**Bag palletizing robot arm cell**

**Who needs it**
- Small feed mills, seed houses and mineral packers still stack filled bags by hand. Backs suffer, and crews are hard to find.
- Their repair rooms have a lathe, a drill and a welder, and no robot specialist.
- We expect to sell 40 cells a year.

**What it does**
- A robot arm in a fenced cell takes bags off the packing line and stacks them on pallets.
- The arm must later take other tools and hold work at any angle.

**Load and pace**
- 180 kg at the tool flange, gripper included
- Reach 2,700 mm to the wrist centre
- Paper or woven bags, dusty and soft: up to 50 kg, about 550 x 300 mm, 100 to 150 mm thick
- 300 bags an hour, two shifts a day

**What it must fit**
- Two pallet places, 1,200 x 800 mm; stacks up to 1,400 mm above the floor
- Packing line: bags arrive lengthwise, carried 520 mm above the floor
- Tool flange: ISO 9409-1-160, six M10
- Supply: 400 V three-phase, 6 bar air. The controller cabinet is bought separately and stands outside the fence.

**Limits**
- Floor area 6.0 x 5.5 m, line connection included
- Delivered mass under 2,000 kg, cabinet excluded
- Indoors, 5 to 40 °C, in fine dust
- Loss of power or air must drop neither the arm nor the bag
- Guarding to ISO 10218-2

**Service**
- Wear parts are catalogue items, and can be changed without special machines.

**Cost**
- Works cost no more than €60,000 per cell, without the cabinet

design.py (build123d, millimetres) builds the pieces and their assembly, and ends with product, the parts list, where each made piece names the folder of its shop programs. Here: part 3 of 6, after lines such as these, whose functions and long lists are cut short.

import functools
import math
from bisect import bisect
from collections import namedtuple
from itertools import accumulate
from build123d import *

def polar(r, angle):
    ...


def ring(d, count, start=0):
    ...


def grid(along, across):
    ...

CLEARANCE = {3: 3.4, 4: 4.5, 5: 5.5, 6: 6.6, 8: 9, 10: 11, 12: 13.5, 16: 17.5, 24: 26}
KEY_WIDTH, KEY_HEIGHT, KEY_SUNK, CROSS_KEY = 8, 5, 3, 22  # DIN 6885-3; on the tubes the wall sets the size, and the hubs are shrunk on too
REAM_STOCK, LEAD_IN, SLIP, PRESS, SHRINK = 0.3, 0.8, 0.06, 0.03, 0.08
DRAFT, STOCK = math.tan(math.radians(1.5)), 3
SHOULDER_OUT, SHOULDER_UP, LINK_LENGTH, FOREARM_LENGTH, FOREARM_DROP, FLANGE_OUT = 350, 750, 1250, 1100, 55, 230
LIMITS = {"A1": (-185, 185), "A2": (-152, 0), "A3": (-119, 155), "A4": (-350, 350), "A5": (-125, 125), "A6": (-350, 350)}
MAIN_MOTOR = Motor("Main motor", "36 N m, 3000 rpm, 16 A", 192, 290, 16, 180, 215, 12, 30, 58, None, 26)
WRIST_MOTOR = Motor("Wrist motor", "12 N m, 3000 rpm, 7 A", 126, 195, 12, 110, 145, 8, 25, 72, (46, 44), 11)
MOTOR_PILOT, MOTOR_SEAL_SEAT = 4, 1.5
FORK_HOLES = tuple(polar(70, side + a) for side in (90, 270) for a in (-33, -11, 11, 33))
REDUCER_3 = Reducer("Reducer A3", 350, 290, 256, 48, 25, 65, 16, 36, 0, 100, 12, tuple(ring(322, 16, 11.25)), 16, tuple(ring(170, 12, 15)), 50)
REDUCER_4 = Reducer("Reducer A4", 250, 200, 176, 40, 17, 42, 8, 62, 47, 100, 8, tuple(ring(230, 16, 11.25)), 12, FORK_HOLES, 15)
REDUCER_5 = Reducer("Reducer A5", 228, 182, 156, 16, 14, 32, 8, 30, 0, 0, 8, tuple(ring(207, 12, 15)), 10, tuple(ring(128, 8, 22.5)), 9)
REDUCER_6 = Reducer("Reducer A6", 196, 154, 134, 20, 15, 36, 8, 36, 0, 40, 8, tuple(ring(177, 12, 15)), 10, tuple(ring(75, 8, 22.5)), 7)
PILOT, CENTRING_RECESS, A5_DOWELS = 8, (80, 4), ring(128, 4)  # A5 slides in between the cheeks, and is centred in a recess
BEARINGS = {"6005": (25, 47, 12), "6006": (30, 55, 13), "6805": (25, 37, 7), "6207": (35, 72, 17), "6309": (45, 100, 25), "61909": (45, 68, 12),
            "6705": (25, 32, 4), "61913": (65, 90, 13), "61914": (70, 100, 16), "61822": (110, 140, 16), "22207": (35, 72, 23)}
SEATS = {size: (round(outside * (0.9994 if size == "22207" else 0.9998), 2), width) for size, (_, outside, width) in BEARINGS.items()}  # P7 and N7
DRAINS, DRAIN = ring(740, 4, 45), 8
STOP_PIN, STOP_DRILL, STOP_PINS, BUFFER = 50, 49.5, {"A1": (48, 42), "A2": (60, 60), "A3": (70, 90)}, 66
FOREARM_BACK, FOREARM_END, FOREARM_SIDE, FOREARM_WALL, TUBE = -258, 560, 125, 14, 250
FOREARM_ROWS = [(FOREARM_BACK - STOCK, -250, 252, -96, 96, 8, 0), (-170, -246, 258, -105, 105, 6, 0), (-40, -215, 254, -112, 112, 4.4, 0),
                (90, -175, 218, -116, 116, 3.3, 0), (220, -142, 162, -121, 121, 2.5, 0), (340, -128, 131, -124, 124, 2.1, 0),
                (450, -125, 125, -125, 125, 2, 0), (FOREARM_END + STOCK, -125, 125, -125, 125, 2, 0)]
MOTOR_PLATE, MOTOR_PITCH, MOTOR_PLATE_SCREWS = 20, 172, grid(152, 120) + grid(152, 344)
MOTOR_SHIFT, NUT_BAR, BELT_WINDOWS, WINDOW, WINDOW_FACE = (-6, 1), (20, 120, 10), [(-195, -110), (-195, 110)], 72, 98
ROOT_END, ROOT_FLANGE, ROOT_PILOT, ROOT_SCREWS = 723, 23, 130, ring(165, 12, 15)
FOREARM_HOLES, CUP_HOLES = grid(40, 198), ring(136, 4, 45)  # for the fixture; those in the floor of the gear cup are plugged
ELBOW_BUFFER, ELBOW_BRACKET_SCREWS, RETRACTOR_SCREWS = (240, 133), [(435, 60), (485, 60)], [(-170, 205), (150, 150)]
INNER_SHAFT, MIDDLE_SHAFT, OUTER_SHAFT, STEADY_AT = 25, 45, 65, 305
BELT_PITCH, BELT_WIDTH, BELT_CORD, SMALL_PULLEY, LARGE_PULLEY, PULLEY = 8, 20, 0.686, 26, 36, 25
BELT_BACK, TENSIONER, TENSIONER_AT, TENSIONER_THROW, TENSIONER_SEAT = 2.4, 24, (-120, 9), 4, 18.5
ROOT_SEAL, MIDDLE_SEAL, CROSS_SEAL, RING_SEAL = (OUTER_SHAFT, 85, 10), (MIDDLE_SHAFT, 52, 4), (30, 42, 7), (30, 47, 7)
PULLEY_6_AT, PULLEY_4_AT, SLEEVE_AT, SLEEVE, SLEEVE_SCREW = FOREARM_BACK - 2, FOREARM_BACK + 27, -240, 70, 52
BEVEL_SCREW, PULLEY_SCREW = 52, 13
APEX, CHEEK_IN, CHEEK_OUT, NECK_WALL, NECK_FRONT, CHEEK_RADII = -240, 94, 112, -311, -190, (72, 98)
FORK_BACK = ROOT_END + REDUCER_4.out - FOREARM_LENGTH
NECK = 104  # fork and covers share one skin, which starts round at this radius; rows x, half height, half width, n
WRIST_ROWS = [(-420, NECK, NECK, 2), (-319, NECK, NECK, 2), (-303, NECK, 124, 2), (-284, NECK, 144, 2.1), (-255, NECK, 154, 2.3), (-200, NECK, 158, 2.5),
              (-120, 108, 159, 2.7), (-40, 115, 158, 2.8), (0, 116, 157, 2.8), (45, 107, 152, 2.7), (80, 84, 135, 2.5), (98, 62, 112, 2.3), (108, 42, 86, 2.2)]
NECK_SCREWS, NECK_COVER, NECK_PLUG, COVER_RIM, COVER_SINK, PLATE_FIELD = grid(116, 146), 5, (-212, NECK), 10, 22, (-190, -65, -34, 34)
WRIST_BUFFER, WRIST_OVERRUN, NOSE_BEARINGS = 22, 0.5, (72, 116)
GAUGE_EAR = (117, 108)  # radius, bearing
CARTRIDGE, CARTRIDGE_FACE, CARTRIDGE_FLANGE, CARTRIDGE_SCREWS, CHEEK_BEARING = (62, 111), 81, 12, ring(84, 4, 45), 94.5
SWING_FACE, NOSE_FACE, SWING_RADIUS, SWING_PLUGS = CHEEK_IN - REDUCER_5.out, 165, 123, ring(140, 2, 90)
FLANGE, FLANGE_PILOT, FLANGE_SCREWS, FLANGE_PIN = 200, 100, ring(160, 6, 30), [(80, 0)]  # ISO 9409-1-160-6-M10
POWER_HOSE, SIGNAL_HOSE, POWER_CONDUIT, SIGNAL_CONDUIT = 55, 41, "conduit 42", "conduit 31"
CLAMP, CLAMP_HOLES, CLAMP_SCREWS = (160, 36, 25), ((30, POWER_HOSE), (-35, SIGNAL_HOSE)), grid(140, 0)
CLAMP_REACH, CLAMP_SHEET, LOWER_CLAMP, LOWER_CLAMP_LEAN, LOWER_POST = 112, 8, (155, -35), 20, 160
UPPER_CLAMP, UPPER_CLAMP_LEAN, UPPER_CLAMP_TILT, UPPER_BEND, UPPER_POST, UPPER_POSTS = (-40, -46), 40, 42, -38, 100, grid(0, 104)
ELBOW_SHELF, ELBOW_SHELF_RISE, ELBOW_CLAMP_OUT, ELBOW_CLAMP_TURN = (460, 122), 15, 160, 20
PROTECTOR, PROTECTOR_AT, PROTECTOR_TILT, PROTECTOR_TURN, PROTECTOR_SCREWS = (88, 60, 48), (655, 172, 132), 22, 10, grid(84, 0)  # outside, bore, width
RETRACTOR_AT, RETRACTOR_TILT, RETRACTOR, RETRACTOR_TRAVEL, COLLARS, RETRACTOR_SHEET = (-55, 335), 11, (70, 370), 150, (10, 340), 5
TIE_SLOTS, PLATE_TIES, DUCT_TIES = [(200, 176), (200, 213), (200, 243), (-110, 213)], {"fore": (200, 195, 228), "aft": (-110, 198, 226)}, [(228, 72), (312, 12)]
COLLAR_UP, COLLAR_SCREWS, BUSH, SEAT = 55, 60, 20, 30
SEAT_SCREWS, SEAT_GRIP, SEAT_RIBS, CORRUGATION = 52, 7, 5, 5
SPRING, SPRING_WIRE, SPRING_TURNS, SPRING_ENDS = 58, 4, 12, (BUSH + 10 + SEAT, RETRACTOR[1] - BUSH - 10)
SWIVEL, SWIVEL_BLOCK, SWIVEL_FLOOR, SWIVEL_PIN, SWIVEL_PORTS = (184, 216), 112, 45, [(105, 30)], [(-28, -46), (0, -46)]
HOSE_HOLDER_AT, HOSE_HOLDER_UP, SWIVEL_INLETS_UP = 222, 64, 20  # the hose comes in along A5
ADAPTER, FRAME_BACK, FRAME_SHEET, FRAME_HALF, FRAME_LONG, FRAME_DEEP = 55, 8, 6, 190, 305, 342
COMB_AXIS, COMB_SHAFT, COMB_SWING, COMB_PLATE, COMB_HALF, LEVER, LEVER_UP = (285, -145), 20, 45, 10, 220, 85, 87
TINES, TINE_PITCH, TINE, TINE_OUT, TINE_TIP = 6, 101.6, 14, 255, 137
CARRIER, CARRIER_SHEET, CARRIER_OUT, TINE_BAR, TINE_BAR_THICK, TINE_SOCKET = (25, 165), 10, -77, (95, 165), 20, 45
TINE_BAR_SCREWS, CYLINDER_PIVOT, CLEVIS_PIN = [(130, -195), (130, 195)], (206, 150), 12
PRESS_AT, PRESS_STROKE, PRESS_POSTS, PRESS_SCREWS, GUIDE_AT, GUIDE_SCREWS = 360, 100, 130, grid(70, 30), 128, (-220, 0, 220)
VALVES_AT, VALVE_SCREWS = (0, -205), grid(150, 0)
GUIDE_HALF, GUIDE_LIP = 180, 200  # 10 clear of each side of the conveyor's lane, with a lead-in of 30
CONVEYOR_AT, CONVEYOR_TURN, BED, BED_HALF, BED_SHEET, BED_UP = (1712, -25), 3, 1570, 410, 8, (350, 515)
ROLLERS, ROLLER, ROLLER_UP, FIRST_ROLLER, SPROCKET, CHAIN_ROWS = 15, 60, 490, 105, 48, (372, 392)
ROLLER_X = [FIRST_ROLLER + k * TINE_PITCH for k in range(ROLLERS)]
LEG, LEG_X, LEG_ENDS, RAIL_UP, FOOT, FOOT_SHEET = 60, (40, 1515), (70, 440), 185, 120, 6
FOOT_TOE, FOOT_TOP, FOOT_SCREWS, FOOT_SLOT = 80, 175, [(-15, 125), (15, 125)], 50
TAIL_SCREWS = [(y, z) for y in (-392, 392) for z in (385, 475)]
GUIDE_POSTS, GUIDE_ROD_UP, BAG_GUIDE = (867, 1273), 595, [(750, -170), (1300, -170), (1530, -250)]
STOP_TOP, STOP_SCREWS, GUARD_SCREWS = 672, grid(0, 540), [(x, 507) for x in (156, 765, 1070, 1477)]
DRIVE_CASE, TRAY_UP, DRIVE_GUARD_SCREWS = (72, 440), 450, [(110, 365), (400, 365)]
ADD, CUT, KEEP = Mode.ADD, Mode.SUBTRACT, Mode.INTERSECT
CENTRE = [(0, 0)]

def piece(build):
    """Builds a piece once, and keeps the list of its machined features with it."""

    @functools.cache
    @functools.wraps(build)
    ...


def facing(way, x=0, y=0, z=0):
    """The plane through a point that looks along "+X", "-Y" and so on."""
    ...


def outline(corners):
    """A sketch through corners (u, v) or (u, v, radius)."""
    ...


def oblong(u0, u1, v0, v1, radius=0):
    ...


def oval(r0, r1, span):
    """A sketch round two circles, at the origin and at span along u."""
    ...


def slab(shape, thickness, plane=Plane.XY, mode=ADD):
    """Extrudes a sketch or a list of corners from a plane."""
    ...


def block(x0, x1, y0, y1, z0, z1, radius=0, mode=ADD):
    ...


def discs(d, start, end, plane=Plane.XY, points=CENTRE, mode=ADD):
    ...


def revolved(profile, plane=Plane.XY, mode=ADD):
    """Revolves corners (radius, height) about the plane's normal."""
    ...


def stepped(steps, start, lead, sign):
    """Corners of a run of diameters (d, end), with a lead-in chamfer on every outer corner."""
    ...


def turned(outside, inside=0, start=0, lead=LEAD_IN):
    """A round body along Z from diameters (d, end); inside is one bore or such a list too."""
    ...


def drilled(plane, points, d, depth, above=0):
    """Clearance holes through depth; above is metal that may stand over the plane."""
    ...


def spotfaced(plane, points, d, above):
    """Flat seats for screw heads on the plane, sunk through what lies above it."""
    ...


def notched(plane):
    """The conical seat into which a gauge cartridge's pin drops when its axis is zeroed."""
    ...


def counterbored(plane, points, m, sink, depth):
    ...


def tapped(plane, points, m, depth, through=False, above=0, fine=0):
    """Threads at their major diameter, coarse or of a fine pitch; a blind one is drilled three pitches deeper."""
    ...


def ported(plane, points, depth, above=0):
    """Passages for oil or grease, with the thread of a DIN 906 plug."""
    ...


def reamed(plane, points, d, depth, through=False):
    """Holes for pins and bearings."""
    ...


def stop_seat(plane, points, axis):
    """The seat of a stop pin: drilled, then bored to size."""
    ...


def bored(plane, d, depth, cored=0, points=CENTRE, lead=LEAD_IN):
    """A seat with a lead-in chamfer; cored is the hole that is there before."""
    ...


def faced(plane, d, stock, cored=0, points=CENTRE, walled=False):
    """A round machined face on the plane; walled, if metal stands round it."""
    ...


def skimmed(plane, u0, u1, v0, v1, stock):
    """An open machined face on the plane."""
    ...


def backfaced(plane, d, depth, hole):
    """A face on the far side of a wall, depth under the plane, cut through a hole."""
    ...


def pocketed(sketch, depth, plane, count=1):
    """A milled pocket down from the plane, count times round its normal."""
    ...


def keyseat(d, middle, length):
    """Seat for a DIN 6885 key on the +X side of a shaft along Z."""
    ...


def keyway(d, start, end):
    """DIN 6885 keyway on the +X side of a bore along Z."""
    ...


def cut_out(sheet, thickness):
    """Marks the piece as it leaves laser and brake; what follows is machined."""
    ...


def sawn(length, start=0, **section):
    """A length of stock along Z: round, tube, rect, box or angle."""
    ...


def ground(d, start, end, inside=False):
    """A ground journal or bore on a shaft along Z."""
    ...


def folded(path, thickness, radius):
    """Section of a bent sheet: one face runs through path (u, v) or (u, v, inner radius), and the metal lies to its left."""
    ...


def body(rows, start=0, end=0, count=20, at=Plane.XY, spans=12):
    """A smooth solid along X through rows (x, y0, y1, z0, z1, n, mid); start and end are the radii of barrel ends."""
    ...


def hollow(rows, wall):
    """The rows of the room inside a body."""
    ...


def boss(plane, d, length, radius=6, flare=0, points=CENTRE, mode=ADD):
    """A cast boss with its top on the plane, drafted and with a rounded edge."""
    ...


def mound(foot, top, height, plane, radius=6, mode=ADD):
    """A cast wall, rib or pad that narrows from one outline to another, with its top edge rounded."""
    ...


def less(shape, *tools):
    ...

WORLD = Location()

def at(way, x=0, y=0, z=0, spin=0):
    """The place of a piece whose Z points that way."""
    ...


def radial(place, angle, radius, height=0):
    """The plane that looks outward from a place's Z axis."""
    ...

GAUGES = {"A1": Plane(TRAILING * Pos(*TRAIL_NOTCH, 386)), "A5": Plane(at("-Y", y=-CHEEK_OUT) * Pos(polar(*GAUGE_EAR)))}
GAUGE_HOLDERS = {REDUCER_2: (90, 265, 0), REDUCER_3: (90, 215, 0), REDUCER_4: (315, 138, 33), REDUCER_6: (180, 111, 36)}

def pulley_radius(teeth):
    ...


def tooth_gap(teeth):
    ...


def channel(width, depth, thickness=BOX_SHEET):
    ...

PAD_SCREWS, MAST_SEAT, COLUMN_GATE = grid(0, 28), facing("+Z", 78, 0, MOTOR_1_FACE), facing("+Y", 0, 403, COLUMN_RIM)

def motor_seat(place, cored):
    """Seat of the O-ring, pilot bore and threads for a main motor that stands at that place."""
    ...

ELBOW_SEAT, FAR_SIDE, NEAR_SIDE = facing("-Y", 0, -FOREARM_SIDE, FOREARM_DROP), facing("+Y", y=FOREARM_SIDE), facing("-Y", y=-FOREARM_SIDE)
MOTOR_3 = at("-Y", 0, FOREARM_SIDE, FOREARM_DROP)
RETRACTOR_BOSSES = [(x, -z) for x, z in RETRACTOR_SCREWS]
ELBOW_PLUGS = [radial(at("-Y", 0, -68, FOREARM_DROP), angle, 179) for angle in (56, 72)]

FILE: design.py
GEAR_CUP, INPUT_SEAL = REDUCER_3.back + REDUCER_3.gear + 4, (MAIN_MOTOR.shaft + 12, 62, 8)


@functools.cache
def forearm_skin():
    with BuildPart() as skin:
        add(body(FOREARM_ROWS, at=Plane.XZ, spans=16))
        boss(ELBOW_SEAT.offset(STOCK), REDUCER_3.flange + 8, FOREARM_SIDE, 8)
        boss(Plane(MOTOR_3 * Rot(180, 0, 0)).offset(STOCK), 256, 70, 8, 10)
        boss(NEAR_SIDE.offset(STOCK), 84, FOREARM_SIDE + STOCK, points=[ELBOW_BUFFER])
        boss(NEAR_SIDE.offset(STOCK), 30, 70, 4, 4, ELBOW_BRACKET_SCREWS)
        boss(FAR_SIDE.offset(STOCK), 34, 70, 4, 4, RETRACTOR_BOSSES)
    return skin.part


@functools.cache
def forearm_rooms():
    rows = [(FOREARM_BACK + 25, *FOREARM_ROWS[0][1:]), *FOREARM_ROWS[1:-1], (FOREARM_END - 30, *FOREARM_ROWS[-1][1:])]
    with BuildPart() as room:
        add(body(hollow(rows, FOREARM_WALL), at=Plane.XZ))
        boss(facing("+Y", 0, GEAR_CUP + 11 - FOREARM_SIDE, FOREARM_DROP), REDUCER_3.spigot + 34, 80, 20, 22, mode=CUT)
        boss(facing("-Y", 0, FOREARM_SIDE - 34, FOREARM_DROP), 246, 30, mode=CUT)
        boss(facing("+Y", ELBOW_BUFFER[0], -46, ELBOW_BUFFER[1]), 84, 74, 6, mode=CUT)
        discs(STOP_PIN - 8, 40, 12 - FOREARM_SIDE, NEAR_SIDE, [ELBOW_BUFFER])
        slab(oblong(-56, 56, -220, 220, 30), 90, facing("+X", FOREARM_BACK - 60))
        slab(oblong(-110, 110, -270, 270, 20), 60, facing("-X", FOREARM_BACK - STOCK + 0.5))
        revolved([(0, -50), (60, -50), (60, STOCK - 0.5), (135, STOCK - 0.5), (135, 70), (0, 70)], facing("+X", FOREARM_END))
        discs(168, -50, 50, Plane(MOTOR_3))
    with BuildPart() as cup:
        revolved([(0, 50), (141, 50), (141, -GEAR_CUP, 5), (0, -GEAR_CUP)], ELBOW_SEAT)
    return room.part, cup.part


@piece
def make_forearm():
    with BuildPart() as arm:
        add(less(forearm_skin(), *forearm_rooms()))
        faced(ELBOW_SEAT, REDUCER_3.flange + 12, STOCK, cored=280)
        bored(ELBOW_SEAT, REDUCER_3.spigot, REDUCER_3.back + 1, 280)
        bored(ELBOW_SEAT.offset(-GEAR_CUP), *INPUT_SEAL[1:])
        bored(ELBOW_SEAT.offset(-GEAR_CUP - INPUT_SEAL[2]), INPUT_SEAL[0] + 6, 8, lead=0)
        tapped(ELBOW_SEAT, REDUCER_3.case_holes, REDUCER_3.case_m, 28)
        faced(NEAR_SIDE, 88, STOCK, points=[ELBOW_BUFFER])
        stop_seat(NEAR_SIDE, [ELBOW_BUFFER], "A3")
        faced(NEAR_SIDE, 34, STOCK, points=ELBOW_BRACKET_SCREWS)
        tapped(NEAR_SIDE, ELBOW_BRACKET_SCREWS, 10, 20)
        faced(Plane(MOTOR_3 * Rot(180, 0, 0)), 260, STOCK, cored=166)
        motor_seat(MOTOR_3, 166)
        for port in ELBOW_PLUGS:
            ported(port, CENTRE, 40, above=3)
        faced(FAR_SIDE, 38, STOCK, points=RETRACTOR_BOSSES)
        tapped(FAR_SIDE, RETRACTOR_BOSSES, 10, 22)
        back, front = facing("-X", FOREARM_BACK), facing("+X", FOREARM_END)
        skimmed(back, -105, 105, -260, 260, STOCK)
        tapped(back, MOTOR_PLATE_SCREWS, 8, 17)
        faced(front, TUBE + 6, STOCK, cored=118)
        bored(front, ROOT_PILOT, PILOT, 118)
        tapped(front, ROOT_SCREWS, 10, 19)
        reamed(front.offset(STOCK + 1), FOREARM_HOLES, 17, STOCK + 9)
        drilled(front, FOREARM_HOLES, DRAIN, 31, STOCK + 1)
        ported(ELBOW_SEAT.offset(-GEAR_CUP), CUP_HOLES, 12)
        faced(facing("+Y", y=WINDOW_FACE), WINDOW + 20, 10, points=BELT_WINDOWS, walled=True)
        bored(facing("+Y", y=WINDOW_FACE), WINDOW, 18, points=BELT_WINDOWS)  # the belts are guided and gauged through them
    return arm.part


MOTOR_BOLT = WRIST_MOTOR.bolts / 8 ** 0.5
NUT_BARS = grid(2 * MOTOR_BOLT + 4, 2 * MOTOR_PITCH)


def slots(points, length, width, radius):
    """A sketch of the room that shapes at points of the outer motors need as these shift."""
    with BuildSketch(mode=Mode.PRIVATE) as sketch:
        with Locations(*[(u, v + math.copysign(1, v) * sum(MOTOR_SHIFT) / 2) for u, v in points]):
            length += MOTOR_SHIFT[1] - MOTOR_SHIFT[0]
            RectangleRounded(width, length, radius) if radius < width / 2 else SlotOverall(length, width, rotation=90)
    return sketch.sketch


@piece
def make_motor_plate():
    """The outer motors shift in slots: inward to take their belts, then outward to tension them."""
    outer, pilot, (width, length, thick) = grid(0, 2 * MOTOR_PITCH), WRIST_MOTOR.pilot + 1, NUT_BAR
    back, front = facing("-Z"), Plane.XY.offset(MOTOR_PLATE)
    with BuildPart() as plate:
        block(-90, 90, -242, 242, 0, MOTOR_PLATE, 30)
        slab(slots(outer, 78, 78, 39), MOTOR_PLATE, mode=CUT)
        discs(60, 0, MOTOR_PLATE, mode=CUT)
        cut_out(plate, MOTOR_PLATE)
        bored(back, WRIST_MOTOR.pilot, MOTOR_PILOT + 2, 58)
        tapped(back, ring(WRIST_MOTOR.bolts, 4, 45), WRIST_MOTOR.m, MOTOR_PLATE, through=True)
        pocketed(slots(outer, pilot, pilot, pilot / 2), MOTOR_PILOT, back)
        pocketed(slots([(u, up + v) for _, up in outer for u, v in ring(WRIST_MOTOR.bolts, 4, 45)], 9, 9, 4.5), MOTOR_PLATE - thick, back)
        pocketed(slots(NUT_BARS, length + 1, width + 1, 6.5), thick + 0.3, front)
        bored(front, *SEATS["61909"], 58)
        drilled(front, MOTOR_PLATE_SCREWS, CLEARANCE[8], MOTOR_PLATE)
    return plate.part


@piece
def make_nut_bar():
    """Takes two screws of an outer motor; the forearm's rim keeps it in its pocket."""
    width, length, thick = NUT_BAR
    with BuildPart() as bar:
        block(-width / 2, width / 2, -length / 2, length / 2, 0, thick, 6.5)
        cut_out(bar, thick)
        tapped(facing("+Z", -2, 0, thick), grid(0, 2 * MOTOR_BOLT), WRIST_MOTOR.m, thick, through=True)
    return bar.part


@piece
def make_pulley(teeth, bore):
    """HTD 8M pulley with one flange, slid on at 110 C; that of the outer shaft has it at its other end, and holds the bearing on which the shaft rides."""
    d, (seat, width) = 2 * pulley_radius(teeth), SEATS["61909"]
    with BuildPart() as pulley:
        if bore == OUTER_SHAFT:
            turned([(round(seat) + 12, 4), (d, PULLEY), (round(d) + 8, PULLEY + 2), (bore + 15, PULLEY + 6)], [(seat, width), (bore - PRESS, PULLEY + 6)], lead=0.5)
            keyway(bore, 0, PULLEY + 6)
        else:
            turned([(bore + 7, 2), (round(d) + 8, 4), (d, PULLEY)], bore - PRESS, lead=0.5)
            keyway(bore, 0, PULLEY)
        pocketed(tooth_gap(teeth), PULLEY - 4.2, facing("-Z", z=4) if bore == OUTER_SHAFT else Plane.XY.offset(PULLEY), teeth)
        if bore == INNER_SHAFT:
            tapped(facing("+X", d / 2, 0, PULLEY_SCREW), CENTRE, 5, 18, through=True)
    return pulley.part


# The three shafts: journal, wall, ends, where the ground journals stop, keys with their lengths; all along the forearm
BEVELS_AT = FOREARM_LENGTH + APEX
Shaft = namedtuple("Shaft", "d wall ends shoulders keys")
SHAFT_4 = Shaft(OUTER_SHAFT, 6.5, (PULLEY_4_AT + 13, ROOT_END - 53), (PULLEY_4_AT + PULLEY + 6, FOREARM_END - 6), ((PULLEY_4_AT + 24, 18), (ROOT_END - 66, 18)))
SHAFT_6 = Shaft(MIDDLE_SHAFT, 5, (FOREARM_BACK - 12, BEVELS_AT - 37), (PULLEY_4_AT + 12, ROOT_END - 58), ((PULLEY_4_AT - 13, 18), (BEVELS_AT - 53, 18)))
SHAFT_5 = Shaft(INNER_SHAFT, 0, (SLEEVE_AT + 35, BEVELS_AT - 21), (SLEEVE_AT + SLEEVE, STEADY_AT), ((SLEEVE_AT + SLEEVE_SCREW + 1, 32), (BEVELS_AT - 29.5, 14)))
ROOT_BEARING, NECK_BEARING, SHAFT_BEARING = FOREARM_END + 10, BEVELS_AT - 87, BEVELS_AT - 44


@piece
def make_drive_shaft(size):
    """The inner shaft is steadied at half its length, which lifts its whirling speed to 5,500 rpm; it is eased between its two bearing seats."""
    with BuildPart() as shaft:
        sawn(size.ends[1] - size.ends[0], size.ends[0], d=size.d + 1, **({"type": "tube", "wall": size.wall} if size.wall else {"type": "round"}))
        ground(size.d + 0.015, size.ends[0], size.shoulders[0])
        if size is SHAFT_5:
            ground(size.d + 0.01, STEADY_AT, STEADY_AT + 10)
            ground(size.d, STEADY_AT + 10, SHAFT_BEARING)
        ground(size.d + 0.015, SHAFT_BEARING if size is SHAFT_5 else size.shoulders[1], size.ends[1])
        if size is SHAFT_6:
            ground(SEATS["6805"][0], size.ends[1] - SEATS["6805"][1], size.ends[1], inside=True)
        for key in size.keys:
            keyseat(size.d, *key)
    return shaft.part


@piece
def make_coupling_sleeve():
    with BuildPart() as sleeve:
        turned([(34, SLEEVE)], INNER_SHAFT + 0.05)
        keyway(INNER_SHAFT, 0, SLEEVE)
        tapped(facing("-X", -17, 0, SLEEVE_SCREW), CENTRE, 4, 5, through=True)
    return sleeve.part


# ---------------------------------------------------------------- wrist

ROOT_PLUGS = [radial(WORLD, angle, TUBE / 2, 60) for angle in (10, 270)]
PROTECTOR_SEAT = Plane(radial(WORLD, math.degrees(math.atan2(*PROTECTOR_AT[:0:-1])), TUBE / 2, PROTECTOR_AT[0] - FOREARM_END).location * Rot(0, 0, 90))
NECK_PLUGS = [facing(way, NECK_PLUG[0], 0, side * NECK_PLUG[1]) for way, side in (("+Z", 1), ("-Z", -1))]

@piece
def make_wrist_root():
    length, (seat, width) = ROOT_END - FOREARM_END, SEATS["61913"]
    with BuildPart() as root:
        turned([(ROOT_PILOT - SLIP, 0), (TUBE, length)], [(OUTER_SHAFT + 8, -2), (ROOT_SEAL[1], ROOT_FLANGE - width), (seat, ROOT_FLANGE), (REDUCER_4.spigot, length)], 1 - PILOT)
        drilled(facing("-Z"), ROOT_SCREWS, CLEARANCE[10], ROOT_FLANGE)
        tapped(Plane.XY.offset(length), REDUCER_4.case_holes, REDUCER_4.case_m, 20)
        for port in ROOT_PLUGS:
            ported(port, CENTRE, 27)
        tapped(PROTECTOR_SEAT, PROTECTOR_SCREWS, 6, 14)
    return root.part


def wrist_skin(plane):
    """The rounded body of fork and covers; the plane's normal is A5."""
    return body([(x, -high, high, -wide, wide, n, 0) for x, high, wide, n in WRIST_ROWS], count=52, at=plane)


def cover_screws():
    rear, front = (r - 11 for r in CHEEK_RADII)
    ends = [Vector(APEX, 0) + Vector(polar(rear, 96)), Vector(polar(front, 96))]
    upper = [Vector(APEX, 0) + Vector(polar(rear, 152)), *(ends[0] + (ends[1] - ends[0]) * k / 4 for k in range(5)), Vector(polar(front, 57)), Vector(polar(front, 19))]
    return [(round(p.X, 1), side * round(p.Y, 1)) for p in upper for side in (1, -1)]


@functools.cache
def fork_skin():
    reach, turn = GAUGE_EAR[0], Rot(0, 0, GAUGE_EAR[1])
    with BuildPart() as skin:
        add(wrist_skin(Plane.XZ))
        block(FORK_BACK - STOCK, 200, -CHEEK_OUT - STOCK, CHEEK_OUT + STOCK, -200, 200, mode=KEEP)
        mound(turn * oval(82.5, 19.5, reach), turn * oval(80, 17, reach), CHEEK_OUT + STOCK, facing("-Y"), 0)
    return skin.part


@functools.cache
def fork_room():
    gap, front = CHEEK_IN + 2, NECK_FRONT + STOCK
    with BuildPart() as room:
        slab([(front, -74), (NECK_FRONT + 24, -gap, 10), (150, -gap), (150, gap), (NECK_FRONT + 24, gap, 10), (front, 74)], 280, Plane.XY.offset(-140))
        discs(REDUCER_5.carrier, CHEEK_IN - STOCK, CHEEK_OUT, facing("+Y"), mode=CUT)
        slab(oblong(-64, 64, -82, 82, 45), NECK_FRONT - NECK_WALL + 5, facing("+X", NECK_WALL))
        discs(118, 0, 13, facing("+X", NECK_WALL), mode=CUT)
        revolved([(0, -60), (115, -60), (115, 0.5 - STOCK), (44, 0.5 - STOCK), (44, 50), (0, 50)], facing("+X", FORK_BACK))
        discs(58, -150, 150, facing("+Y", APEX))
        discs(90, -150, 150, facing("+Y"))
    return room.part


@piece
def make_wrist_fork():
    with BuildPart() as fork:
        add(less(fork_skin(), fork_room()))
        back, (seat, width) = facing("-X", FORK_BACK), SEATS["6309"]
        faced(back, 210, STOCK, cored=86)
        bored(back, seat, PILOT + width, 86)
        bored(back.offset(-PILOT - width), round(seat) - 5, 5, 86, lead=0)
        drilled(back, FORK_HOLES, CLEARANCE[REDUCER_4.out_m], NECK_WALL - FORK_BACK)
        reamed(back.offset(STOCK + 1), FORK_HOLES, 17, STOCK + 10)  # room for the heads of the fixture's screws
        for way, side in (("+Y", 1), ("-Y", -1)):
            face, neck = facing(way, y=side * CHEEK_OUT), facing(way, APEX, side * CARTRIDGE_FACE)
            skimmed(face, APEX - 80, 105, -105, 105 if side > 0 else GAUGE_EAR[0] + 20, STOCK)
            bored(face, SEATS["61914"][0], CHEEK_OUT - CHEEK_IN + STOCK + 1, 88)
            bored(face, 100, CHEEK_OUT - CARTRIDGE_FACE, 56, [(APEX, 0)], lead=0)
            bored(neck, 68, 19, 56)
            tapped(neck, CARTRIDGE_SCREWS, 6, 11)
            tapped(face, cover_screws(), 6, 10.5)
            tapped(face, [(TENSIONER_AT[0] - TENSIONER_THROW, TENSIONER_AT[1])], 6, CHEEK_OUT - CHEEK_IN, through=True)
        backfaced(facing("+Y", y=CHEEK_OUT), REDUCER_5.carrier + 4, CHEEK_OUT - CHEEK_IN, BEARINGS["61914"][1])
        counterbored(facing("+Y", y=CHEEK_OUT), REDUCER_5.out_holes, REDUCER_5.out_m, 10, CHEEK_OUT - CHEEK_IN)
        reamed(facing("+Y", y=CHEEK_OUT), A5_DOWELS, 10, CHEEK_OUT - CHEEK_IN + 1, through=True)
        spotfaced(facing("+X", NECK_WALL - 2), FORK_HOLES, 25, 15)
        for way, side in (("+Z", 1), ("-Z", -1)):  # the neck cover's face is milled from both sides
            pocketed(outline(oblong(0, 24, -84, 84, 10.5)), NECK + 3, facing(way, NECK_FRONT, 0, side * (NECK + 2)))
        tapped(facing("+X", NECK_FRONT), NECK_SCREWS, 6, 13)
        for port in NECK_PLUGS:
            ported(port, CENTRE, 25, above=3)
        tapped(GAUGES["A5"], CENTRE, 10, CHEEK_OUT - CHEEK_IN, through=True)
        turn, _, reach = GAUGE_HOLDERS[REDUCER_4]
        notched(radial(at("+X", ROOT_END - FOREARM_LENGTH), turn, NECK, REDUCER_4.thick + reach))
    return fork.part


@piece
def make_neck_cover():
    with BuildPart() as cover:
        block(-72, 72, -87, 87, 0, NECK_COVER, 16)
        discs(CLEARANCE[6], 0, NECK_COVER, points=NECK_SCREWS, mode=CUT)
        cut_out(cover, NECK_COVER)
    return cover.part


WRIST_BUFFER_PLACE = at("+X", NECK_FRONT + NECK_COVER)


@piece
def make_wrist_buffer():
    """Rubber of 90 Shore A, bonded to the neck cover; the swing housing's nose lands in one of its two saddles just past each end of A5."""
    with BuildPart() as buffer:
        mound(oblong(-50, 50, -76, 76, 12), oblong(-48, 48, -74, 74, 10), WRIST_BUFFER, Plane.XY, 2)
        for limit in LIMITS["A5"]:
            nose = WRIST_BUFFER_PLACE.inverse() * Rot(0, limit + math.copysign(WRIST_OVERRUN, limit), 0) * at("+X")
            discs(REDUCER_6.flange, 100, FLANGE_OUT, Plane(nose), mode=CUT)
    return buffer.part


@piece
def make_centring_ring():
    """Goes in through the cheek's bore, centres reducer A5 on it, and holds the seal of its input shaft."""
    (recess, sink), (_, seal, width), length = CENTRING_RECESS, RING_SEAL, CHEEK_OUT - CHEEK_IN - 1
    with BuildPart() as centring:
        turned([(recess - 0.02, 0.5), (SEATS["61914"][0] + SHRINK, length)], [(49, -2), (seal - 4, length - width - 1), (seal, length)], -sink, 0.5)
    return centring.part


@functools.cache
def wrist_cover_skin():
    with BuildPart() as field:
        mound(oblong(*PLATE_FIELD, 5), offset(outline(oblong(*PLATE_FIELD, 5)), 1, mode=Mode.PRIVATE), 30, Plane.XY.offset(30), 0)
        add(wrist_skin(Plane.XY.offset(-CHEEK_OUT - 1)), mode=CUT)
    with BuildPart() as skin:
        add(less(wrist_skin(Plane.XY.offset(-CHEEK_OUT)), field.part))
        block(FORK_BACK, 200, -200, 200, -STOCK, 100, mode=KEEP)
    return skin.part


@functools.cache
def wrist_cover_room():
    with BuildPart() as room:
        mound(Pos(APEX, 0) * oval(54, 78, -APEX), Pos(APEX, 0) * oval(43, 70, -APEX), 47, Plane.XY.offset(-20), 6)
        mound(Pos(APEX, 0) * oval(37, 62, -APEX), Pos(APEX + 10, 0) * oval(16, 36, -APEX - 10), 11, Plane.XY.offset(26), 0)
    return room.part


@piece
def make_wrist_cover():
    with BuildPart() as cover:
        add(less(wrist_cover_skin(), wrist_cover_room()))
        skimmed(facing("-Z"), APEX - 80, 105, -105, 105, STOCK + 3)
        counterbored(Plane.XY.offset(COVER_RIM + COVER_SINK), cover_screws(), 6, COVER_SINK, COVER_RIM + COVER_SINK)
    return cover.part


@piece
def make_bearing_cartridge():
    (start, end), (seat, width) = CARTRIDGE, SEATS["6005"]
    top = CARTRIDGE_FACE + CARTRIDGE_FLANGE
    with BuildPart() as cartridge:
        turned([(68 - SLIP, CARTRIDGE_FACE), (98, top), (77, CHEEK_BEARING), (BEARINGS["61914"][0] + 0.01, end)], [(seat, start + width), (round(seat) - 5, end - width), (seat, end)], start)
        counterbored(Plane.XY.offset(CHEEK_BEARING), CARTRIDGE_SCREWS, 6, CHEEK_BEARING - top + 6, CHEEK_BEARING - CARTRIDGE_FACE)
    return cartridge.part


CROSS_KEYS = ((CARTRIDGE[0] - 13, CROSS_KEY), (CARTRIDGE[1] + 12, CROSS_KEY))


@piece
def make_cross_shaft():
    (start, end), width = CARTRIDGE, BEARINGS["6005"][2]
    with BuildPart() as shaft:
        turned([(INNER_SHAFT + 0.015, start + width), (30, end - width), (INNER_SHAFT + 0.015, end + PULLEY)], start=24)
        for key in CROSS_KEYS:
            keyseat(INNER_SHAFT, *key)
    return shaft.part


@functools.cache
def swing_skin():
    with BuildPart() as skin:
        revolved([(0, -CARTRIDGE_FACE - STOCK), (SWING_RADIUS - 2.5, -CARTRIDGE_FACE - STOCK, 44), (SWING_RADIUS, 0),
                  (SWING_RADIUS - 3, SWING_FACE + STOCK, 3), (0, SWING_FACE + STOCK)], facing("+Y"))
        revolved([(0, 60), (56, 60), (64, 104, 30), (REDUCER_6.flange / 2, 143, 8), (REDUCER_6.flange / 2, NOSE_FACE + STOCK), (0, NOSE_FACE + STOCK)], facing("+X"))
        boss(facing("-Y", y=-CARTRIDGE_FACE - STOCK), 28, CARTRIDGE_FACE + STOCK, 3, points=[polar(GAUGE_EAR[0] - 4, GAUGE_EAR[1])])
        revolved([(0, 0), (SWING_RADIUS + 1, 0), (SWING_RADIUS + 3, 50), (0, 50)], facing("+Y", y=SWING_FACE + STOCK - 0.5), CUT)
    return skin.part


@functools.cache
def swing_room():
    floor = NOSE_FACE - REDUCER_6.back - REDUCER_6.gear - 4
    with BuildPart() as room:
        revolved([(0, -120), (29, -120), (29, -64), (98, -64, 24), (98, 24, 8), (87, 36), (87, 110), (0, 110)], facing("+Y"))
        boss(facing("-X", NOSE_BEARINGS[0] - 4), 86, 45, 3, mode=CUT)
        revolved([(0, 50), (30, 50), (30, floor), (72, floor, 4), (73, NOSE_FACE + STOCK - 0.5), (110, NOSE_FACE + STOCK - 0.5), (110, 220), (0, 220)], facing("+X"))
    return room.part


@piece
def make_swing_housing():
    with BuildPart() as housing:
        add(less(swing_skin(), swing_room()))
        far, near, nose = facing("+Y", y=SWING_FACE), facing("-Y", y=-CARTRIDGE_FACE), facing("+X", NOSE_FACE)
        faced(far, 2 * SWING_RADIUS + 2, STOCK, cored=172, walled=True)
        bored(far, REDUCER_5.spigot, REDUCER_5.back + 1, 172)
        tapped(far, REDUCER_5.case_holes, REDUCER_5.case_m, 18)
        faced(near, 102, STOCK, cored=56, walled=True)
        bored(near, 68, 18, 56)
        tapped(near, CARTRIDGE_SCREWS, 6, 11)
        ported(near.offset(STOCK), SWING_PLUGS, 21)
        faced(nose, REDUCER_6.flange + 4, STOCK, cored=142)
        bored(nose, REDUCER_6.spigot, REDUCER_6.back + 1, 142)
        floor, seat = nose.offset(-REDUCER_6.back - REDUCER_6.gear - 4), SEATS["6207"][0]
        bored(floor, seat, floor.origin.X - NOSE_BEARINGS[0], 58)
        bored(facing("+X", NOSE_BEARINGS[0]), round(seat) - 6, 6, 58, lead=0)
        drilled(floor, ring(104, 2, 90), 9, 56)  # grease passes round the bearings to reducer A6
        tapped(nose, REDUCER_6.case_holes, REDUCER_6.case_m, 16)
        notched(GAUGES["A5"].offset(CARTRIDGE_FACE + STOCK - CHEEK_OUT))
    return housing.part


@piece
def make_tool_flange():
    length = FLANGE_OUT - NOSE_FACE - REDUCER_6.out
    with BuildPart() as flange:
        turned([(REDUCER_6.spigot, 9), (FLANGE, length)], [(REDUCER_6.pilot, 12), (FLANGE_PILOT, length)])
        drilled(facing("-Z"), REDUCER_6.out_holes, CLEARANCE[REDUCER_6.out_m], 12)
        tapped(Plane.XY.offset(length), FLANGE_SCREWS, 10, 13)
        reamed(Plane.XY.offset(length), FLANGE_PIN, 10, 12)
        turn, _, reach = GAUGE_HOLDERS[REDUCER_6]
        notched(radial(WORLD, turn, FLANGE / 2, REDUCER_6.thick + reach - REDUCER_6.out))
    return flange.part


# ---------------------------------------------------------------- hose clamps and retractor


@piece
def make_clamp_half():
    """Its split face lies on y = 0."""
    length, height, thick = CLAMP
    with BuildPart() as clamp:
        slab([(-length / 2, 0), (length / 2, 0), (length / 2, height, 2), (-length / 2, height, 2)], thick, Plane.XY.offset(-thick / 2))
        for along, d in CLAMP_HOLES:
            discs(d, -thick, thick, points=[(along, 0)], mode=CUT)
        discs(CLEARANCE[8], 0, height, facing("+Y"), CLAMP_SCREWS, CUT)
    return clamp.part


@piece
def make_clamp_plate():
    with BuildPart() as plate:
        slab([(-16, -25, 8), (30, -25, 20), (60, -15, 20), (CLAMP_REACH + 82, -15, 6), (CLAMP_REACH + 82, 15, 6), (60, 15, 20), (30, 25, 20), (-16, 25, 8)], CLAMP_SHEET)
        discs(CLEARANCE[8], 0, CLAMP_SHEET, points=PAD_SCREWS, mode=CUT)
        cut_out(plate, CLAMP_SHEET)
        tapped(facing("+Z", CLAMP_REACH, 0, CLAMP_SHEET), CLAMP_SCREWS, 8, CLAMP_SHEET, through=True)
    return plate.part


UPPER_CLAMP_SEAT = Pos(UPPER_BEND, 0, CLAMP_SHEET) * Rot(0, -UPPER_CLAMP_TILT, 0) * Pos(UPPER_CLAMP) * Rot(0, 0, 90)
ELBOW_SHELF_PLACE = Pos(ELBOW_SHELF[0], -FOREARM_SIDE, ELBOW_SHELF[1]) * Rot(-ELBOW_SHELF_RISE, 0, 0) * Pos(0, -ELBOW_CLAMP_OUT)
ELBOW_CLAMP_SEAT = ELBOW_SHELF_PLACE * Rot(0, 0, ELBOW_CLAMP_TURN)


@piece
def make_cup_bracket():
    (down, aside), edge = UPPER_CLAMP, UPPER_POSTS[1][1] + 14
    u, v = polar(down - 14, UPPER_CLAMP_TILT)
    with BuildPart() as bracket:
        slab(folded([(14, CLAMP_SHEET), (UPPER_BEND, CLAMP_SHEET), (UPPER_BEND + u, CLAMP_SHEET + v)], CLAMP_SHEET, 12), edge - aside + CLAMP[0] / 2 + 2, facing("-Y", y=edge))
        slab([(15, -edge), (UPPER_BEND + 16, aside - CLAMP[0] / 2 - 3), (15, aside - CLAMP[0] / 2 - 3)], CLAMP_SHEET, mode=CUT)
        discs(CLEARANCE[8], 0, CLAMP_SHEET, points=UPPER_POSTS, mode=CUT)
        cut_out(bracket, CLAMP_SHEET)
        tapped(Plane(UPPER_CLAMP_SEAT), CLAMP_SCREWS, 8, CLAMP_SHEET, through=True)
    return bracket.part


@piece
def make_elbow_bracket():
    (x, z), (out, up), half = ELBOW_SHELF, polar(ELBOW_CLAMP_OUT + 60, ELBOW_SHELF_RISE), 42
    head = [(*tuple(Vector(u, v).rotate(Axis.Z, ELBOW_CLAMP_TURN))[:2], 6) for u, v in ((-83, 15), (-83, -15), (83, -15), (83, 15))]
    with BuildPart() as bracket:
        slab(folded([(-FOREARM_SIDE, ELBOW_BRACKET_SCREWS[0][1] - 18), (-FOREARM_SIDE, z), (-FOREARM_SIDE - out, z + up)], CLAMP_SHEET, 12), 200, facing("+X", x - 100))
        slab([*head, (half, 70, 30), (half, 250), (-half, 250), (-half, 40, 30)], -150, Plane(ELBOW_SHELF_PLACE).offset(10), KEEP)
        discs(CLEARANCE[10], 0, CLAMP_SHEET, NEAR_SIDE, ELBOW_BRACKET_SCREWS, CUT)
        cut_out(bracket, CLAMP_SHEET)
        tapped(Plane(ELBOW_CLAMP_SEAT), CLAMP_SCREWS, 8, CLAMP_SHEET, through=True)
    return bracket.part


@piece
def make_protector_ring():
    """The tool hose slides through it, and is kept off the arm on its straight way to the wrist; its foot saddles the wrist root."""
    outside, bore, width = PROTECTOR
    hose = Plane((Pos(FOREARM_END, 0) * at("+X") * PROTECTOR_SEAT.location).inverse() * Pos(PROTECTOR_AT) * Rot(0, 0, PROTECTOR_TURN) * Rot(0, 90 + PROTECTOR_TILT, 0))
    with BuildPart() as protector:
        block(-53, 53, -16, 16, -2, 8, 8)
        discs(TUBE, -60, 60, facing("+X", z=-TUBE / 2), mode=CUT)
        mound(oblong(-22, 22, -12, 12, 6), oblong(-10, 10, -9, 9, 6), hose.origin.Z - bore / 2 - 8, Plane.XY.offset(8), 0)
        revolved([(bore / 2, -width / 2, 7), (outside / 2, -width / 2, 6), (outside / 2, width / 2, 6), (bore / 2, width / 2, 7)], hose)
        discs(bore, -width, width, hose, mode=CUT)
        discs(CLEARANCE[6], -2, 8, points=PROTECTOR_SCREWS, mode=CUT)
    return protector.part


RETRACTOR_ON_PLATE = Pos(RETRACTOR_AT) * Rot(0, 0, -RETRACTOR_TILT)


@piece
def make_retractor_plate():
    with BuildPart() as plate:
        slab([(-320, 345, 5), (-320, 305, 5), (-215, 290, 20), (-195, 185, 10), (110, 175, 20), (135, 130, 10), (215, 150, 20), (303, 225, 10), (315, 310, 10), (275, 317, 8), (250, 282, 15), (-5, 328, 15), (-22, 376, 8), (-62, 382, 10), (-100, 345, 30)], RETRACTOR_SHEET)
        discs(CLEARANCE[10], 0, RETRACTOR_SHEET, points=RETRACTOR_SCREWS, mode=CUT)
        discs(CLEARANCE[8], 0, RETRACTOR_SHEET, Plane(RETRACTOR_ON_PLATE), [(u + 10, side * COLLAR_SCREWS / 2) for u in COLLARS for side in (-1, 1)], CUT)
        block(-140, -10, 235, 270, 0, RETRACTOR_SHEET, 15, CUT)
        discs(14, 0, RETRACTOR_SHEET, points=[(-150, 320), (100, 295), (100, 270)], mode=CUT)
        for u, v in TIE_SLOTS:
            block(u - 7, u + 7, v - 3, v + 3, 0, RETRACTOR_SHEET, 2, CUT)
        cut_out(plate, RETRACTOR_SHEET)
    return plate.part


@piece
def make_retractor_collar():
    with BuildPart() as collar:
        slab([(-COLLAR_UP, -44), (0, -44), (0, 44), (-COLLAR_UP, 44)], 20)
        discs(RETRACTOR[0] + 36, 0, 20)
        discs(RETRACTOR[0] + 0.3, 0, 20, mode=CUT)
        cut_out(collar, 20)
        tapped(facing("-X", -COLLAR_UP, 0, 10), grid(COLLAR_SCREWS, 0), 8, 16)
        tapped(facing("+X", RETRACTOR[0] / 2 + 18, 0, 10), CENTRE, 8, 19, through=True)
    return collar.part


@piece
def make_retractor_sleeve():
    with BuildPart() as sleeve:
        sawn(RETRACTOR[1], type="tube", d=RETRACTOR[0], wall=3)
        drilled(facing("+X", RETRACTOR[0] / 2), [(0, u + 10) for u in COLLARS], 8.2, 4)
    return sleeve.part


@piece
def make_retractor_bush():
    """Ends the sleeve; the hose slides through its flared mouth, and the collar's set screw pins it."""
    with BuildPart() as bush:
        turned([(RETRACTOR[0] - 6.3, 0), (RETRACTOR[0] + 4, 40)], [(SIGNAL_HOSE + 15, 15), (SIGNAL_HOSE + 20, 40)], -BUSH - 10, 1)
        drilled(facing("+X", RETRACTOR[0] / 2 - 3, 0, -BUSH), CENTRE, 8.2, 9)
    return bush.part


@piece
def make_spring_seat():
    """One of two halves whose ribs are screwed into the hose's corrugations; they bear on the spring, and their neck ends the travel."""
    end = SEAT + SPRING_ENDS[1] - SPRING_ENDS[0] - RETRACTOR_TRAVEL
    with BuildPart() as seat:
        revolved([(SIGNAL_HOSE / 2, 0), *stepped([(RETRACTOR[0] - 6.6, SEAT), (SPRING - SPRING_WIRE - 1, end)], 0, LEAD_IN, 1), (SIGNAL_HOSE / 2, end)])
        for k in range(1, SEAT_RIBS + 1):
            revolved(oblong(SIGNAL_HOSE / 2 - 1.5, SIGNAL_HOSE / 2, k * CORRUGATION - 0.8, k * CORRUGATION + 0.8))
        block(-RETRACTOR[0], 0, -RETRACTOR[0], RETRACTOR[0], 0, end, mode=CUT)
        split = facing("+X", z=SEAT / 2)
        discs(CLEARANCE[4], 0, 30, split, grid(SEAT_SCREWS, 0), CUT)
        slab(Pos(SEAT_SCREWS / 2, 0) * oval(3.8, 3.8, 10), 30, split.offset(SEAT_GRIP), CUT)
        slab([(u - SEAT_SCREWS / 2, v) for u, v in [*(polar(4.25, a) for a in (-90, -30, 30, 90)), (-10, 4.25), (-10, -4.25)]], 30, split.offset(SEAT_GRIP), CUT)
    return seat.part


# ---------------------------------------------------------------- gripper

FRAME_FLOOR, FRAME_IN, FRAME_END = ADAPTER + FRAME_BACK, FRAME_HALF - FRAME_SHEET, FRAME_LONG - FRAME_SHEET
LEVER_TIP = polar(LEVER, 180 + COMB_SWING / 2)
CYLINDER_SPAN = Vector(COMB_AXIS) + Vector(LEVER_TIP) - Vector(CYLINDER_PIVOT)
TINE_LINE = CARRIER_OUT - CARRIER_SHEET - TINE_BAR_THICK / 2
BEARING_SCREWS, HOLDER_SCREWS, GUIDE_BAR = grid(90, 0), grid(0, 66), (315, 341)
SWIVEL_SCREWS = REDUCER_6.case_holes[0], REDUCER_6.case_holes[-1]


@piece
def make_swivel_rotor():
    """Carries the gripper, and takes its air and signals across A6."""
    with BuildPart() as rotor:
        turned([(FLANGE_PILOT - SLIP, 0), (FLANGE, 6), (SWIVEL[0] - SLIP, ADAPTER - 6), (FLANGE, ADAPTER)], [(0, SWIVEL_FLOOR), (130, ADAPTER)], -6)  # ISO 9409-1-160
        discs(19, SWIVEL_FLOOR, FRAME_FLOOR, points=SWIVEL_PORTS)
        drilled(Plane.XY.offset(ADAPTER), FLANGE_SCREWS, CLEARANCE[10], ADAPTER)
        drilled(facing("-Z"), FLANGE_PIN, 10.2, 14)
    return rotor.part


@piece
def make_swivel_stator():
    with BuildPart() as stator:
        turned([(SWIVEL[1], ADAPTER - 6.1)], SWIVEL[0], 6.1)
        block(SWIVEL[0] / 2 + 2, SWIVEL_BLOCK, -40, 40, 8, ADAPTER - 8, 4)
        discs(12, NOSE_FACE + REDUCER_6.thick - FLANGE_OUT - 2, 8, points=SWIVEL_PIN)
    return stator.part


@piece
def make_swivel_bracket():
    """Lies under two screws of the last reducer, keeps the swivel's ring from turning and carries the hose holder"""
    with BuildPart() as bracket:
        block(74, HOSE_HOLDER_AT + 18, -44, 44, 0, FRAME_SHEET, 6)
        for d, points in ((REDUCER_6.spigot + 2, CENTRE), (CLEARANCE[REDUCER_6.case_m], SWIVEL_SCREWS), (13, SWIVEL_PIN)):
            discs(d, 0, FRAME_SHEET, points=points, mode=CUT)
        cut_out(bracket, FRAME_SHEET)
        tapped(facing("+Z", HOSE_HOLDER_AT, 0, FRAME_SHEET), HOLDER_SCREWS, 6, FRAME_SHEET, through=True)
    return bracket.part


@piece
def make_frame_back():
    with BuildPart() as plate:
        block(-FRAME_IN, FRAME_IN, -FRAME_END, FRAME_END, 0, FRAME_BACK)
        block(-130, 130, 140, 250, 0, FRAME_BACK, 20, CUT)
        discs(CLEARANCE[10], 0, FRAME_BACK, points=FLANGE_SCREWS, mode=CUT)
        discs(CLEARANCE[8], 0, FRAME_BACK, points=PRESS_SCREWS, mode=CUT)
        discs(20, 0, FRAME_BACK, points=SWIVEL_PORTS, mode=CUT)
        cut_out(plate, FRAME_BACK)
        tapped(facing("+Z", *VALVES_AT, FRAME_BACK), VALVE_SCREWS, 6, FRAME_BACK, through=True)
    return plate.part


@piece
def make_frame_side():
    upper = [(182, 115, 6), (202, 125, 6), (202, 268, 6), (FRAME_DEEP, 268), (FRAME_DEEP, FRAME_END), (ADAPTER, FRAME_END)]
    with BuildPart() as plate:
        slab(upper + [(u, -v, *r) for u, v, *r in upper[::-1]], FRAME_SHEET)
        for side in (-1, 1):
            block(88, 136, side * 60, side * 255, 0, FRAME_SHEET, 5, CUT)
        cut_out(plate, FRAME_SHEET)
    return plate.part


@piece
def make_frame_end():
    upper = [(200, 100, 25), (FRAME_DEEP, 100), (FRAME_DEEP, FRAME_HALF), (ADAPTER, FRAME_HALF)]
    with BuildPart() as plate:
        slab(upper + [(u, -v, *r) for u, v, *r in upper[::-1]], FRAME_SHEET)
        for side in (-1, 1):
            block(85, 165, side * 20, side * 140, 0, FRAME_SHEET, 6, CUT)
        shafts = [(COMB_AXIS[0], side * COMB_AXIS[1]) for side in (-1, 1)]
        discs(COMB_SHAFT + 6, 0, FRAME_SHEET, points=shafts, mode=CUT)
        for shaft in shafts:
            discs(CLEARANCE[10], 0, FRAME_SHEET, facing("+Z", *shaft), BEARING_SCREWS, CUT)
        cut_out(plate, FRAME_SHEET)
    return plate.part


@piece
def make_cylinder_lug():
    x, y = CYLINDER_PIVOT
    with BuildPart() as lug:
        slab([(140, FRAME_IN), (140, y + 5, 10), (x - 10, y - 14, 10), (x + 14, y - 14, 12), (x + 14, y + 14, 10), (180, FRAME_IN)], COMB_PLATE)
        cut_out(lug, COMB_PLATE)
        reamed(Plane.XY.offset(COMB_PLATE), [CYLINDER_PIVOT], CLEVIS_PIN, COMB_PLATE, through=True)
    return lug.part


@piece
def make_guide_bar():
    with BuildPart() as bar:
        sawn(2 * FRAME_END, -FRAME_END, type="rect", w=GUIDE_BAR[1] - GUIDE_BAR[0] - 1, h=10)
        tapped(facing("-Y", y=-5), [(0, z) for z in GUIDE_SCREWS], 6, 10, through=True)
    return bar.part


def tine_row():
    return [(k - (TINES - 1) / 2) * TINE_PITCH for k in range(TINES)]


@piece
def make_side_guide():
    """Keeps the bag in place while the tines are drawn from under it."""
    knee, lip = (472, -GUIDE_HALF), (518, -GUIDE_LIP)
    with BuildPart() as guide:
        slab(folded([lip, knee, (402, -GUIDE_HALF), (345, -GUIDE_AT), (GUIDE_BAR[0], -GUIDE_AT)], 3, 3), 540, Plane.XY.offset(-270))
        along = (Vector(lip) - Vector(knee)).normalized()
        discs(64, -10, 10, Plane(lip, x_dir=(0, 0, 1), z_dir=along.cross(Vector(0, 0, 1))), [(z, 0) for z in tine_row()], CUT)
        discs(CLEARANCE[6], 0, 3, facing("-Y", sum(GUIDE_BAR) / 2, -GUIDE_AT), [(0, z) for z in GUIDE_SCREWS], CUT)
        cut_out(guide, 3)
    return guide.part


@piece
def make_flange_bearing(insert):
    with BuildPart() as unit:
        if insert:
            turned([(29, 6), (38, 20), (29, 33)], COMB_SHAFT, 2, 0)
        else:
            slab([(-84, 0, 12), (0, -36, 30), (84, 0, 12), (0, 36, 30)], 11)
            revolved([(0, 11), (29, 11), (28, 25, 4), (0, 25)])
            revolved([(0, 0), *stepped([(31, 5.95), (38 + SLIP, 20.05), (31, 25)], 0, 0, 1), (0, 25)], mode=CUT)
            discs(CLEARANCE[10], 0, 11, points=BEARING_SCREWS, mode=CUT)
    return unit.part


HUB_PINS = [(0, -170), (0, 170)]


@piece
def make_comb_shaft():
    with BuildPart() as shaft:
        sawn(2 * FRAME_LONG + 70, -FRAME_LONG - 35, type="round", d=COMB_SHAFT)
        tapped(facing("-Y", y=-COMB_SHAFT / 2), HUB_PINS, 8, COMB_SHAFT, through=True)
    return shaft.part


@piece
def make_comb_hub():
    with BuildPart() as hub:
        sawn(2 * COMB_HALF + 40, -COMB_HALF - 20, type="tube", d=30, wall=4.9)
        drilled(facing("-Y", y=-15), HUB_PINS, 8.2, 30)
    return hub.part


@piece
def make_comb_arm():
    with BuildPart() as arm:
        slab([(-32, 46, 22), (112, -44, 40), (CARRIER[1], -68, 6), (CARRIER[1], CARRIER_OUT - CARRIER_SHEET), (-18, CARRIER_OUT - CARRIER_SHEET, 6)], COMB_PLATE)
        discs(30.3, 0, COMB_PLATE, mode=CUT)
        cut_out(arm, COMB_PLATE)
    return arm.part


@piece
def make_comb_lever():
    with BuildPart() as lever:
        slab(oval(26, 14, LEVER), COMB_PLATE)
        discs(30.3, 0, COMB_PLATE, mode=CUT)
        cut_out(lever, COMB_PLATE)
        reamed(Plane.XY.offset(COMB_PLATE), [(LEVER, 0)], CLEVIS_PIN, COMB_PLATE, through=True)
    return lever.part


@piece
def make_comb_carrier():
    with BuildPart() as plate:
        block(*CARRIER, -COMB_HALF, COMB_HALF, 0, CARRIER_SHEET)
        for start, end in ((-170, -10), (10, 170)):
            block(68, 84, start, end, 0, CARRIER_SHEET, 7, CUT)
        cut_out(plate, CARRIER_SHEET)
        tapped(Plane.XY.offset(CARRIER_SHEET), TINE_BAR_SCREWS, 10, CARRIER_SHEET, through=True)
    return plate.part


@piece
def make_tine_bar():
    """Its sockets take the tines' bending; the tines are plug welded at their inner ends, where none is left."""
    with BuildPart() as bar:
        sawn(540, -270, type="rect", w=TINE_BAR[1] - TINE_BAR[0], h=TINE_BAR_THICK)
        drilled(facing("-Y", y=-TINE_BAR_THICK / 2), [(0, z) for _, z in TINE_BAR_SCREWS], CLEARANCE[10], TINE_BAR_THICK)
        edge = (TINE_BAR[1] - TINE_BAR[0]) / 2
        reamed(facing("+X", edge), [(0, z) for z in tine_row()], TINE, TINE_SOCKET + 1)
        drilled(facing("+Y", y=TINE_BAR_THICK / 2), [(edge - TINE_SOCKET + 8, z) for z in tine_row()], 10, 6)
    return bar.part


@piece
def make_tine():
    with BuildPart() as tine:
        with BuildLine():
            FilletPolyline((TINE_BAR[1] - TINE_SOCKET, TINE_LINE), (TINE_OUT, TINE_LINE), (TINE_OUT, TINE_TIP), radius=2 * TINE)
        with BuildSketch(facing("+X", TINE_BAR[1] - TINE_SOCKET, TINE_LINE)):
            Circle(TINE / 2)
        sweep()
    return tine.part


def clevis(start, end, pin):
    """A fork along Z round a plate in the XZ plane."""
    block(-12, 12, -14, 14, start, end)
    block(-12, 12, -COMB_PLATE / 2 - 0.2, COMB_PLATE / 2 + 0.2, pin - 27, pin + 27, mode=CUT)
    discs(CLEVIS_PIN, -14, 14, facing("+Y", z=pin), mode=CUT)


@piece
def make_clevis_pin():
    with BuildPart() as pin:
        turned([(CLEVIS_PIN - SLIP, -1.2), (9, -0.05), (CLEVIS_PIN - SLIP, 28), (16, 31)], start=-3.5, lead=0)
    return pin.part


@piece
def make_pin_clip():
    with BuildPart() as clip:
        turned([(18.5, 1.1)], 9, lead=0)
        block(0, 10, -3.8, 3.8, 0, 1.1, mode=CUT)
    return clip.part


@piece
def make_comb_cylinder():
    with BuildPart() as cylinder:
        clevis(-12, 32, 0)
        for start, end, half in ((32, 48, 32), (48, 126, 29), (126, 142, 32)):
            block(-half, half, -half, half, start, end, 9)
        discs(14, 30, 48, facing("+X", z=134))  # the end lock, with its hand release
        discs(50, 44, 130, mode=CUT)
        discs(16, 130, 142, mode=CUT)
    return cylinder.part


@piece
def make_comb_cylinder_rod():
    pin = CYLINDER_SPAN.length
    with BuildPart() as rod:
        turned([(50 - SLIP, 130), (16 - SLIP, pin - 45)], start=110, lead=0)
        clevis(pin - 45, pin + 12, pin)
    return rod.part


PRESS_RODS = {(0, 0): 16, (-42, 0): 20, (42, 0): 20}


@piece
def make_press_cylinder():
    length = PRESS_AT - FRAME_FLOOR - PRESS_POSTS - 15
    with BuildPart() as cylinder:
        block(-60, 60, -27, 27, 0, length, 5)
        for point, d in PRESS_RODS.items():
            discs(d, 22, length, points=[point], mode=CUT)
        discs(40, 10, 25 + PRESS_STROKE, mode=CUT)
        tapped(facing("-Z"), PRESS_SCREWS, 8, 14)
    return cylinder.part


@piece
def make_press_yoke():
    end = PRESS_AT - FRAME_FLOOR - PRESS_POSTS
    with BuildPart() as yoke:
        block(-58, 58, -25, 25, end - 15, end, 5)
        for point, d in PRESS_RODS.items():
            discs(d - SLIP, 23, end - 15, points=[point])
        discs(40 - SLIP, 10, 25)
        tapped(Plane.XY.offset(end), PRESS_SCREWS, 6, 10)
    return yoke.part


@piece
def make_press_plate():
    with BuildPart() as plate:
        slab(channel(210, 25, 3), 520, facing("-Y", y=260))
        discs(CLEARANCE[6], 0, 3, points=PRESS_SCREWS, mode=CUT)
        cut_out(plate, 3)
    return plate.part


@piece
def make_valve_block():
    with BuildPart() as valves:
        block(-85, 85, -45, 45, 0, 10, 6)
        block(-64, 64, -45, 45, 10, 62, 4)
        for x in (-40, 0, 40):
            block(x - 17, x + 17, -42, 5, 62, 88, 3)
        discs(CLEARANCE[6], 0, 10, points=VALVE_SCREWS, mode=CUT)
    return valves.part


@piece
def make_hose_holder():
    with BuildPart() as holder:
        block(-16, 16, -42, 42, 0, 10, 4)
        block(-16, 16, -18, 18, 10, HOSE_HOLDER_UP)
        discs(SIGNAL_HOSE + 12, -16, 16, facing("+X", z=HOSE_HOLDER_UP))
        discs(SIGNAL_HOSE, -16, 16, facing("+X", z=HOSE_HOLDER_UP), mode=CUT)
        discs(CLEARANCE[6], 0, 10, points=HOLDER_SCREWS, mode=CUT)
    return holder.part


# ---------------------------------------------------------------- conveyor and pallet stations

POST_SCREWS = (385, 465)


@piece
def make_box_tube(w, h, length):
    with BuildPart() as tube:
        sawn(length, type="box", w=w, h=h, wall=3, r=5)
    return tube.part


@piece
def make_foot_plate():
    with BuildPart() as foot:
        block(-FOOT / 2, FOOT / 2, -FOOT / 2, FOOT / 2, 0, FOOT_SHEET, 10)
        discs(12, 0, FOOT_SHEET, points=grid(FOOT - 28, FOOT - 28) + CENTRE, mode=CUT)
        cut_out(foot, FOOT_SHEET)
    return foot.part

@piece
def make_conveyor_foot():
    """Its slots level the bed."""
    with BuildPart() as foot:
        slab(folded([(0, FOOT_TOP), (0, 0), (FOOT_TOE, 0)], BED_SHEET, 12), LEG, facing("+X", -LEG / 2))
        with BuildSketch(facing("-Y", y=BED_SHEET)):
            with Locations(*FOOT_SCREWS):
                SlotOverall(FOOT_SLOT, CLEARANCE[10], rotation=90)
        extrude(amount=BED_SHEET, mode=CUT)
        discs(CLEARANCE[12], 0, BED_SHEET, points=[(0, FOOT_TOE - 25)], mode=CUT)
        cut_out(foot, BED_SHEET)
    return foot.part


@piece
def make_conveyor_leg():
    with BuildPart() as leg:
        sawn(LEG_ENDS[1] - LEG_ENDS[0], LEG_ENDS[0], type="box", w=LEG, h=LEG, wall=3, r=5)
        drilled(facing("-Y", y=-LEG / 2), FOOT_SCREWS, CLEARANCE[10], LEG)
    return leg.part


@piece
def make_bed_side(driven):
    """The near side has slots between the first rollers; that beside the chains is closed."""
    with BuildPart() as side:
        block(0, BED, *BED_UP, 0, BED_SHEET, 6)
        for x in ROLLER_X[:0 if driven else TINES]:
            block(x + TINE_PITCH / 2 - 18, x + TINE_PITCH / 2 + 18, 410, 560, 0, BED_SHEET, 16, CUT)
        discs(CLEARANCE[10], 0, BED_SHEET, points=[(x, ROLLER_UP) for x in ROLLER_X], mode=CUT)
        cut_out(side, BED_SHEET)
        tapped(Plane.XY.offset(BED_SHEET), [(x, z) for x in GUIDE_POSTS for z in POST_SCREWS], 8, BED_SHEET, through=True)
        if driven:
            drilled(Plane.XY.offset(BED_SHEET), GUARD_SCREWS, CLEARANCE[5], BED_SHEET)
            tapped(Plane.XY.offset(BED_SHEET), DRIVE_GUARD_SCREWS, 6, BED_SHEET, through=True)
    return side.part


@piece
def make_bed_tail():
    """The feeding conveyor is coupled to its four screws."""
    with BuildPart() as plate:
        block(-BED_HALF, BED_HALF, BED_UP[0] + 6, BED_UP[1] - 10, 0, BED_SHEET)
        cut_out(plate, BED_SHEET)
        tapped(Plane.XY.offset(BED_SHEET), TAIL_SCREWS, 8, BED_SHEET, through=True)
    return plate.part
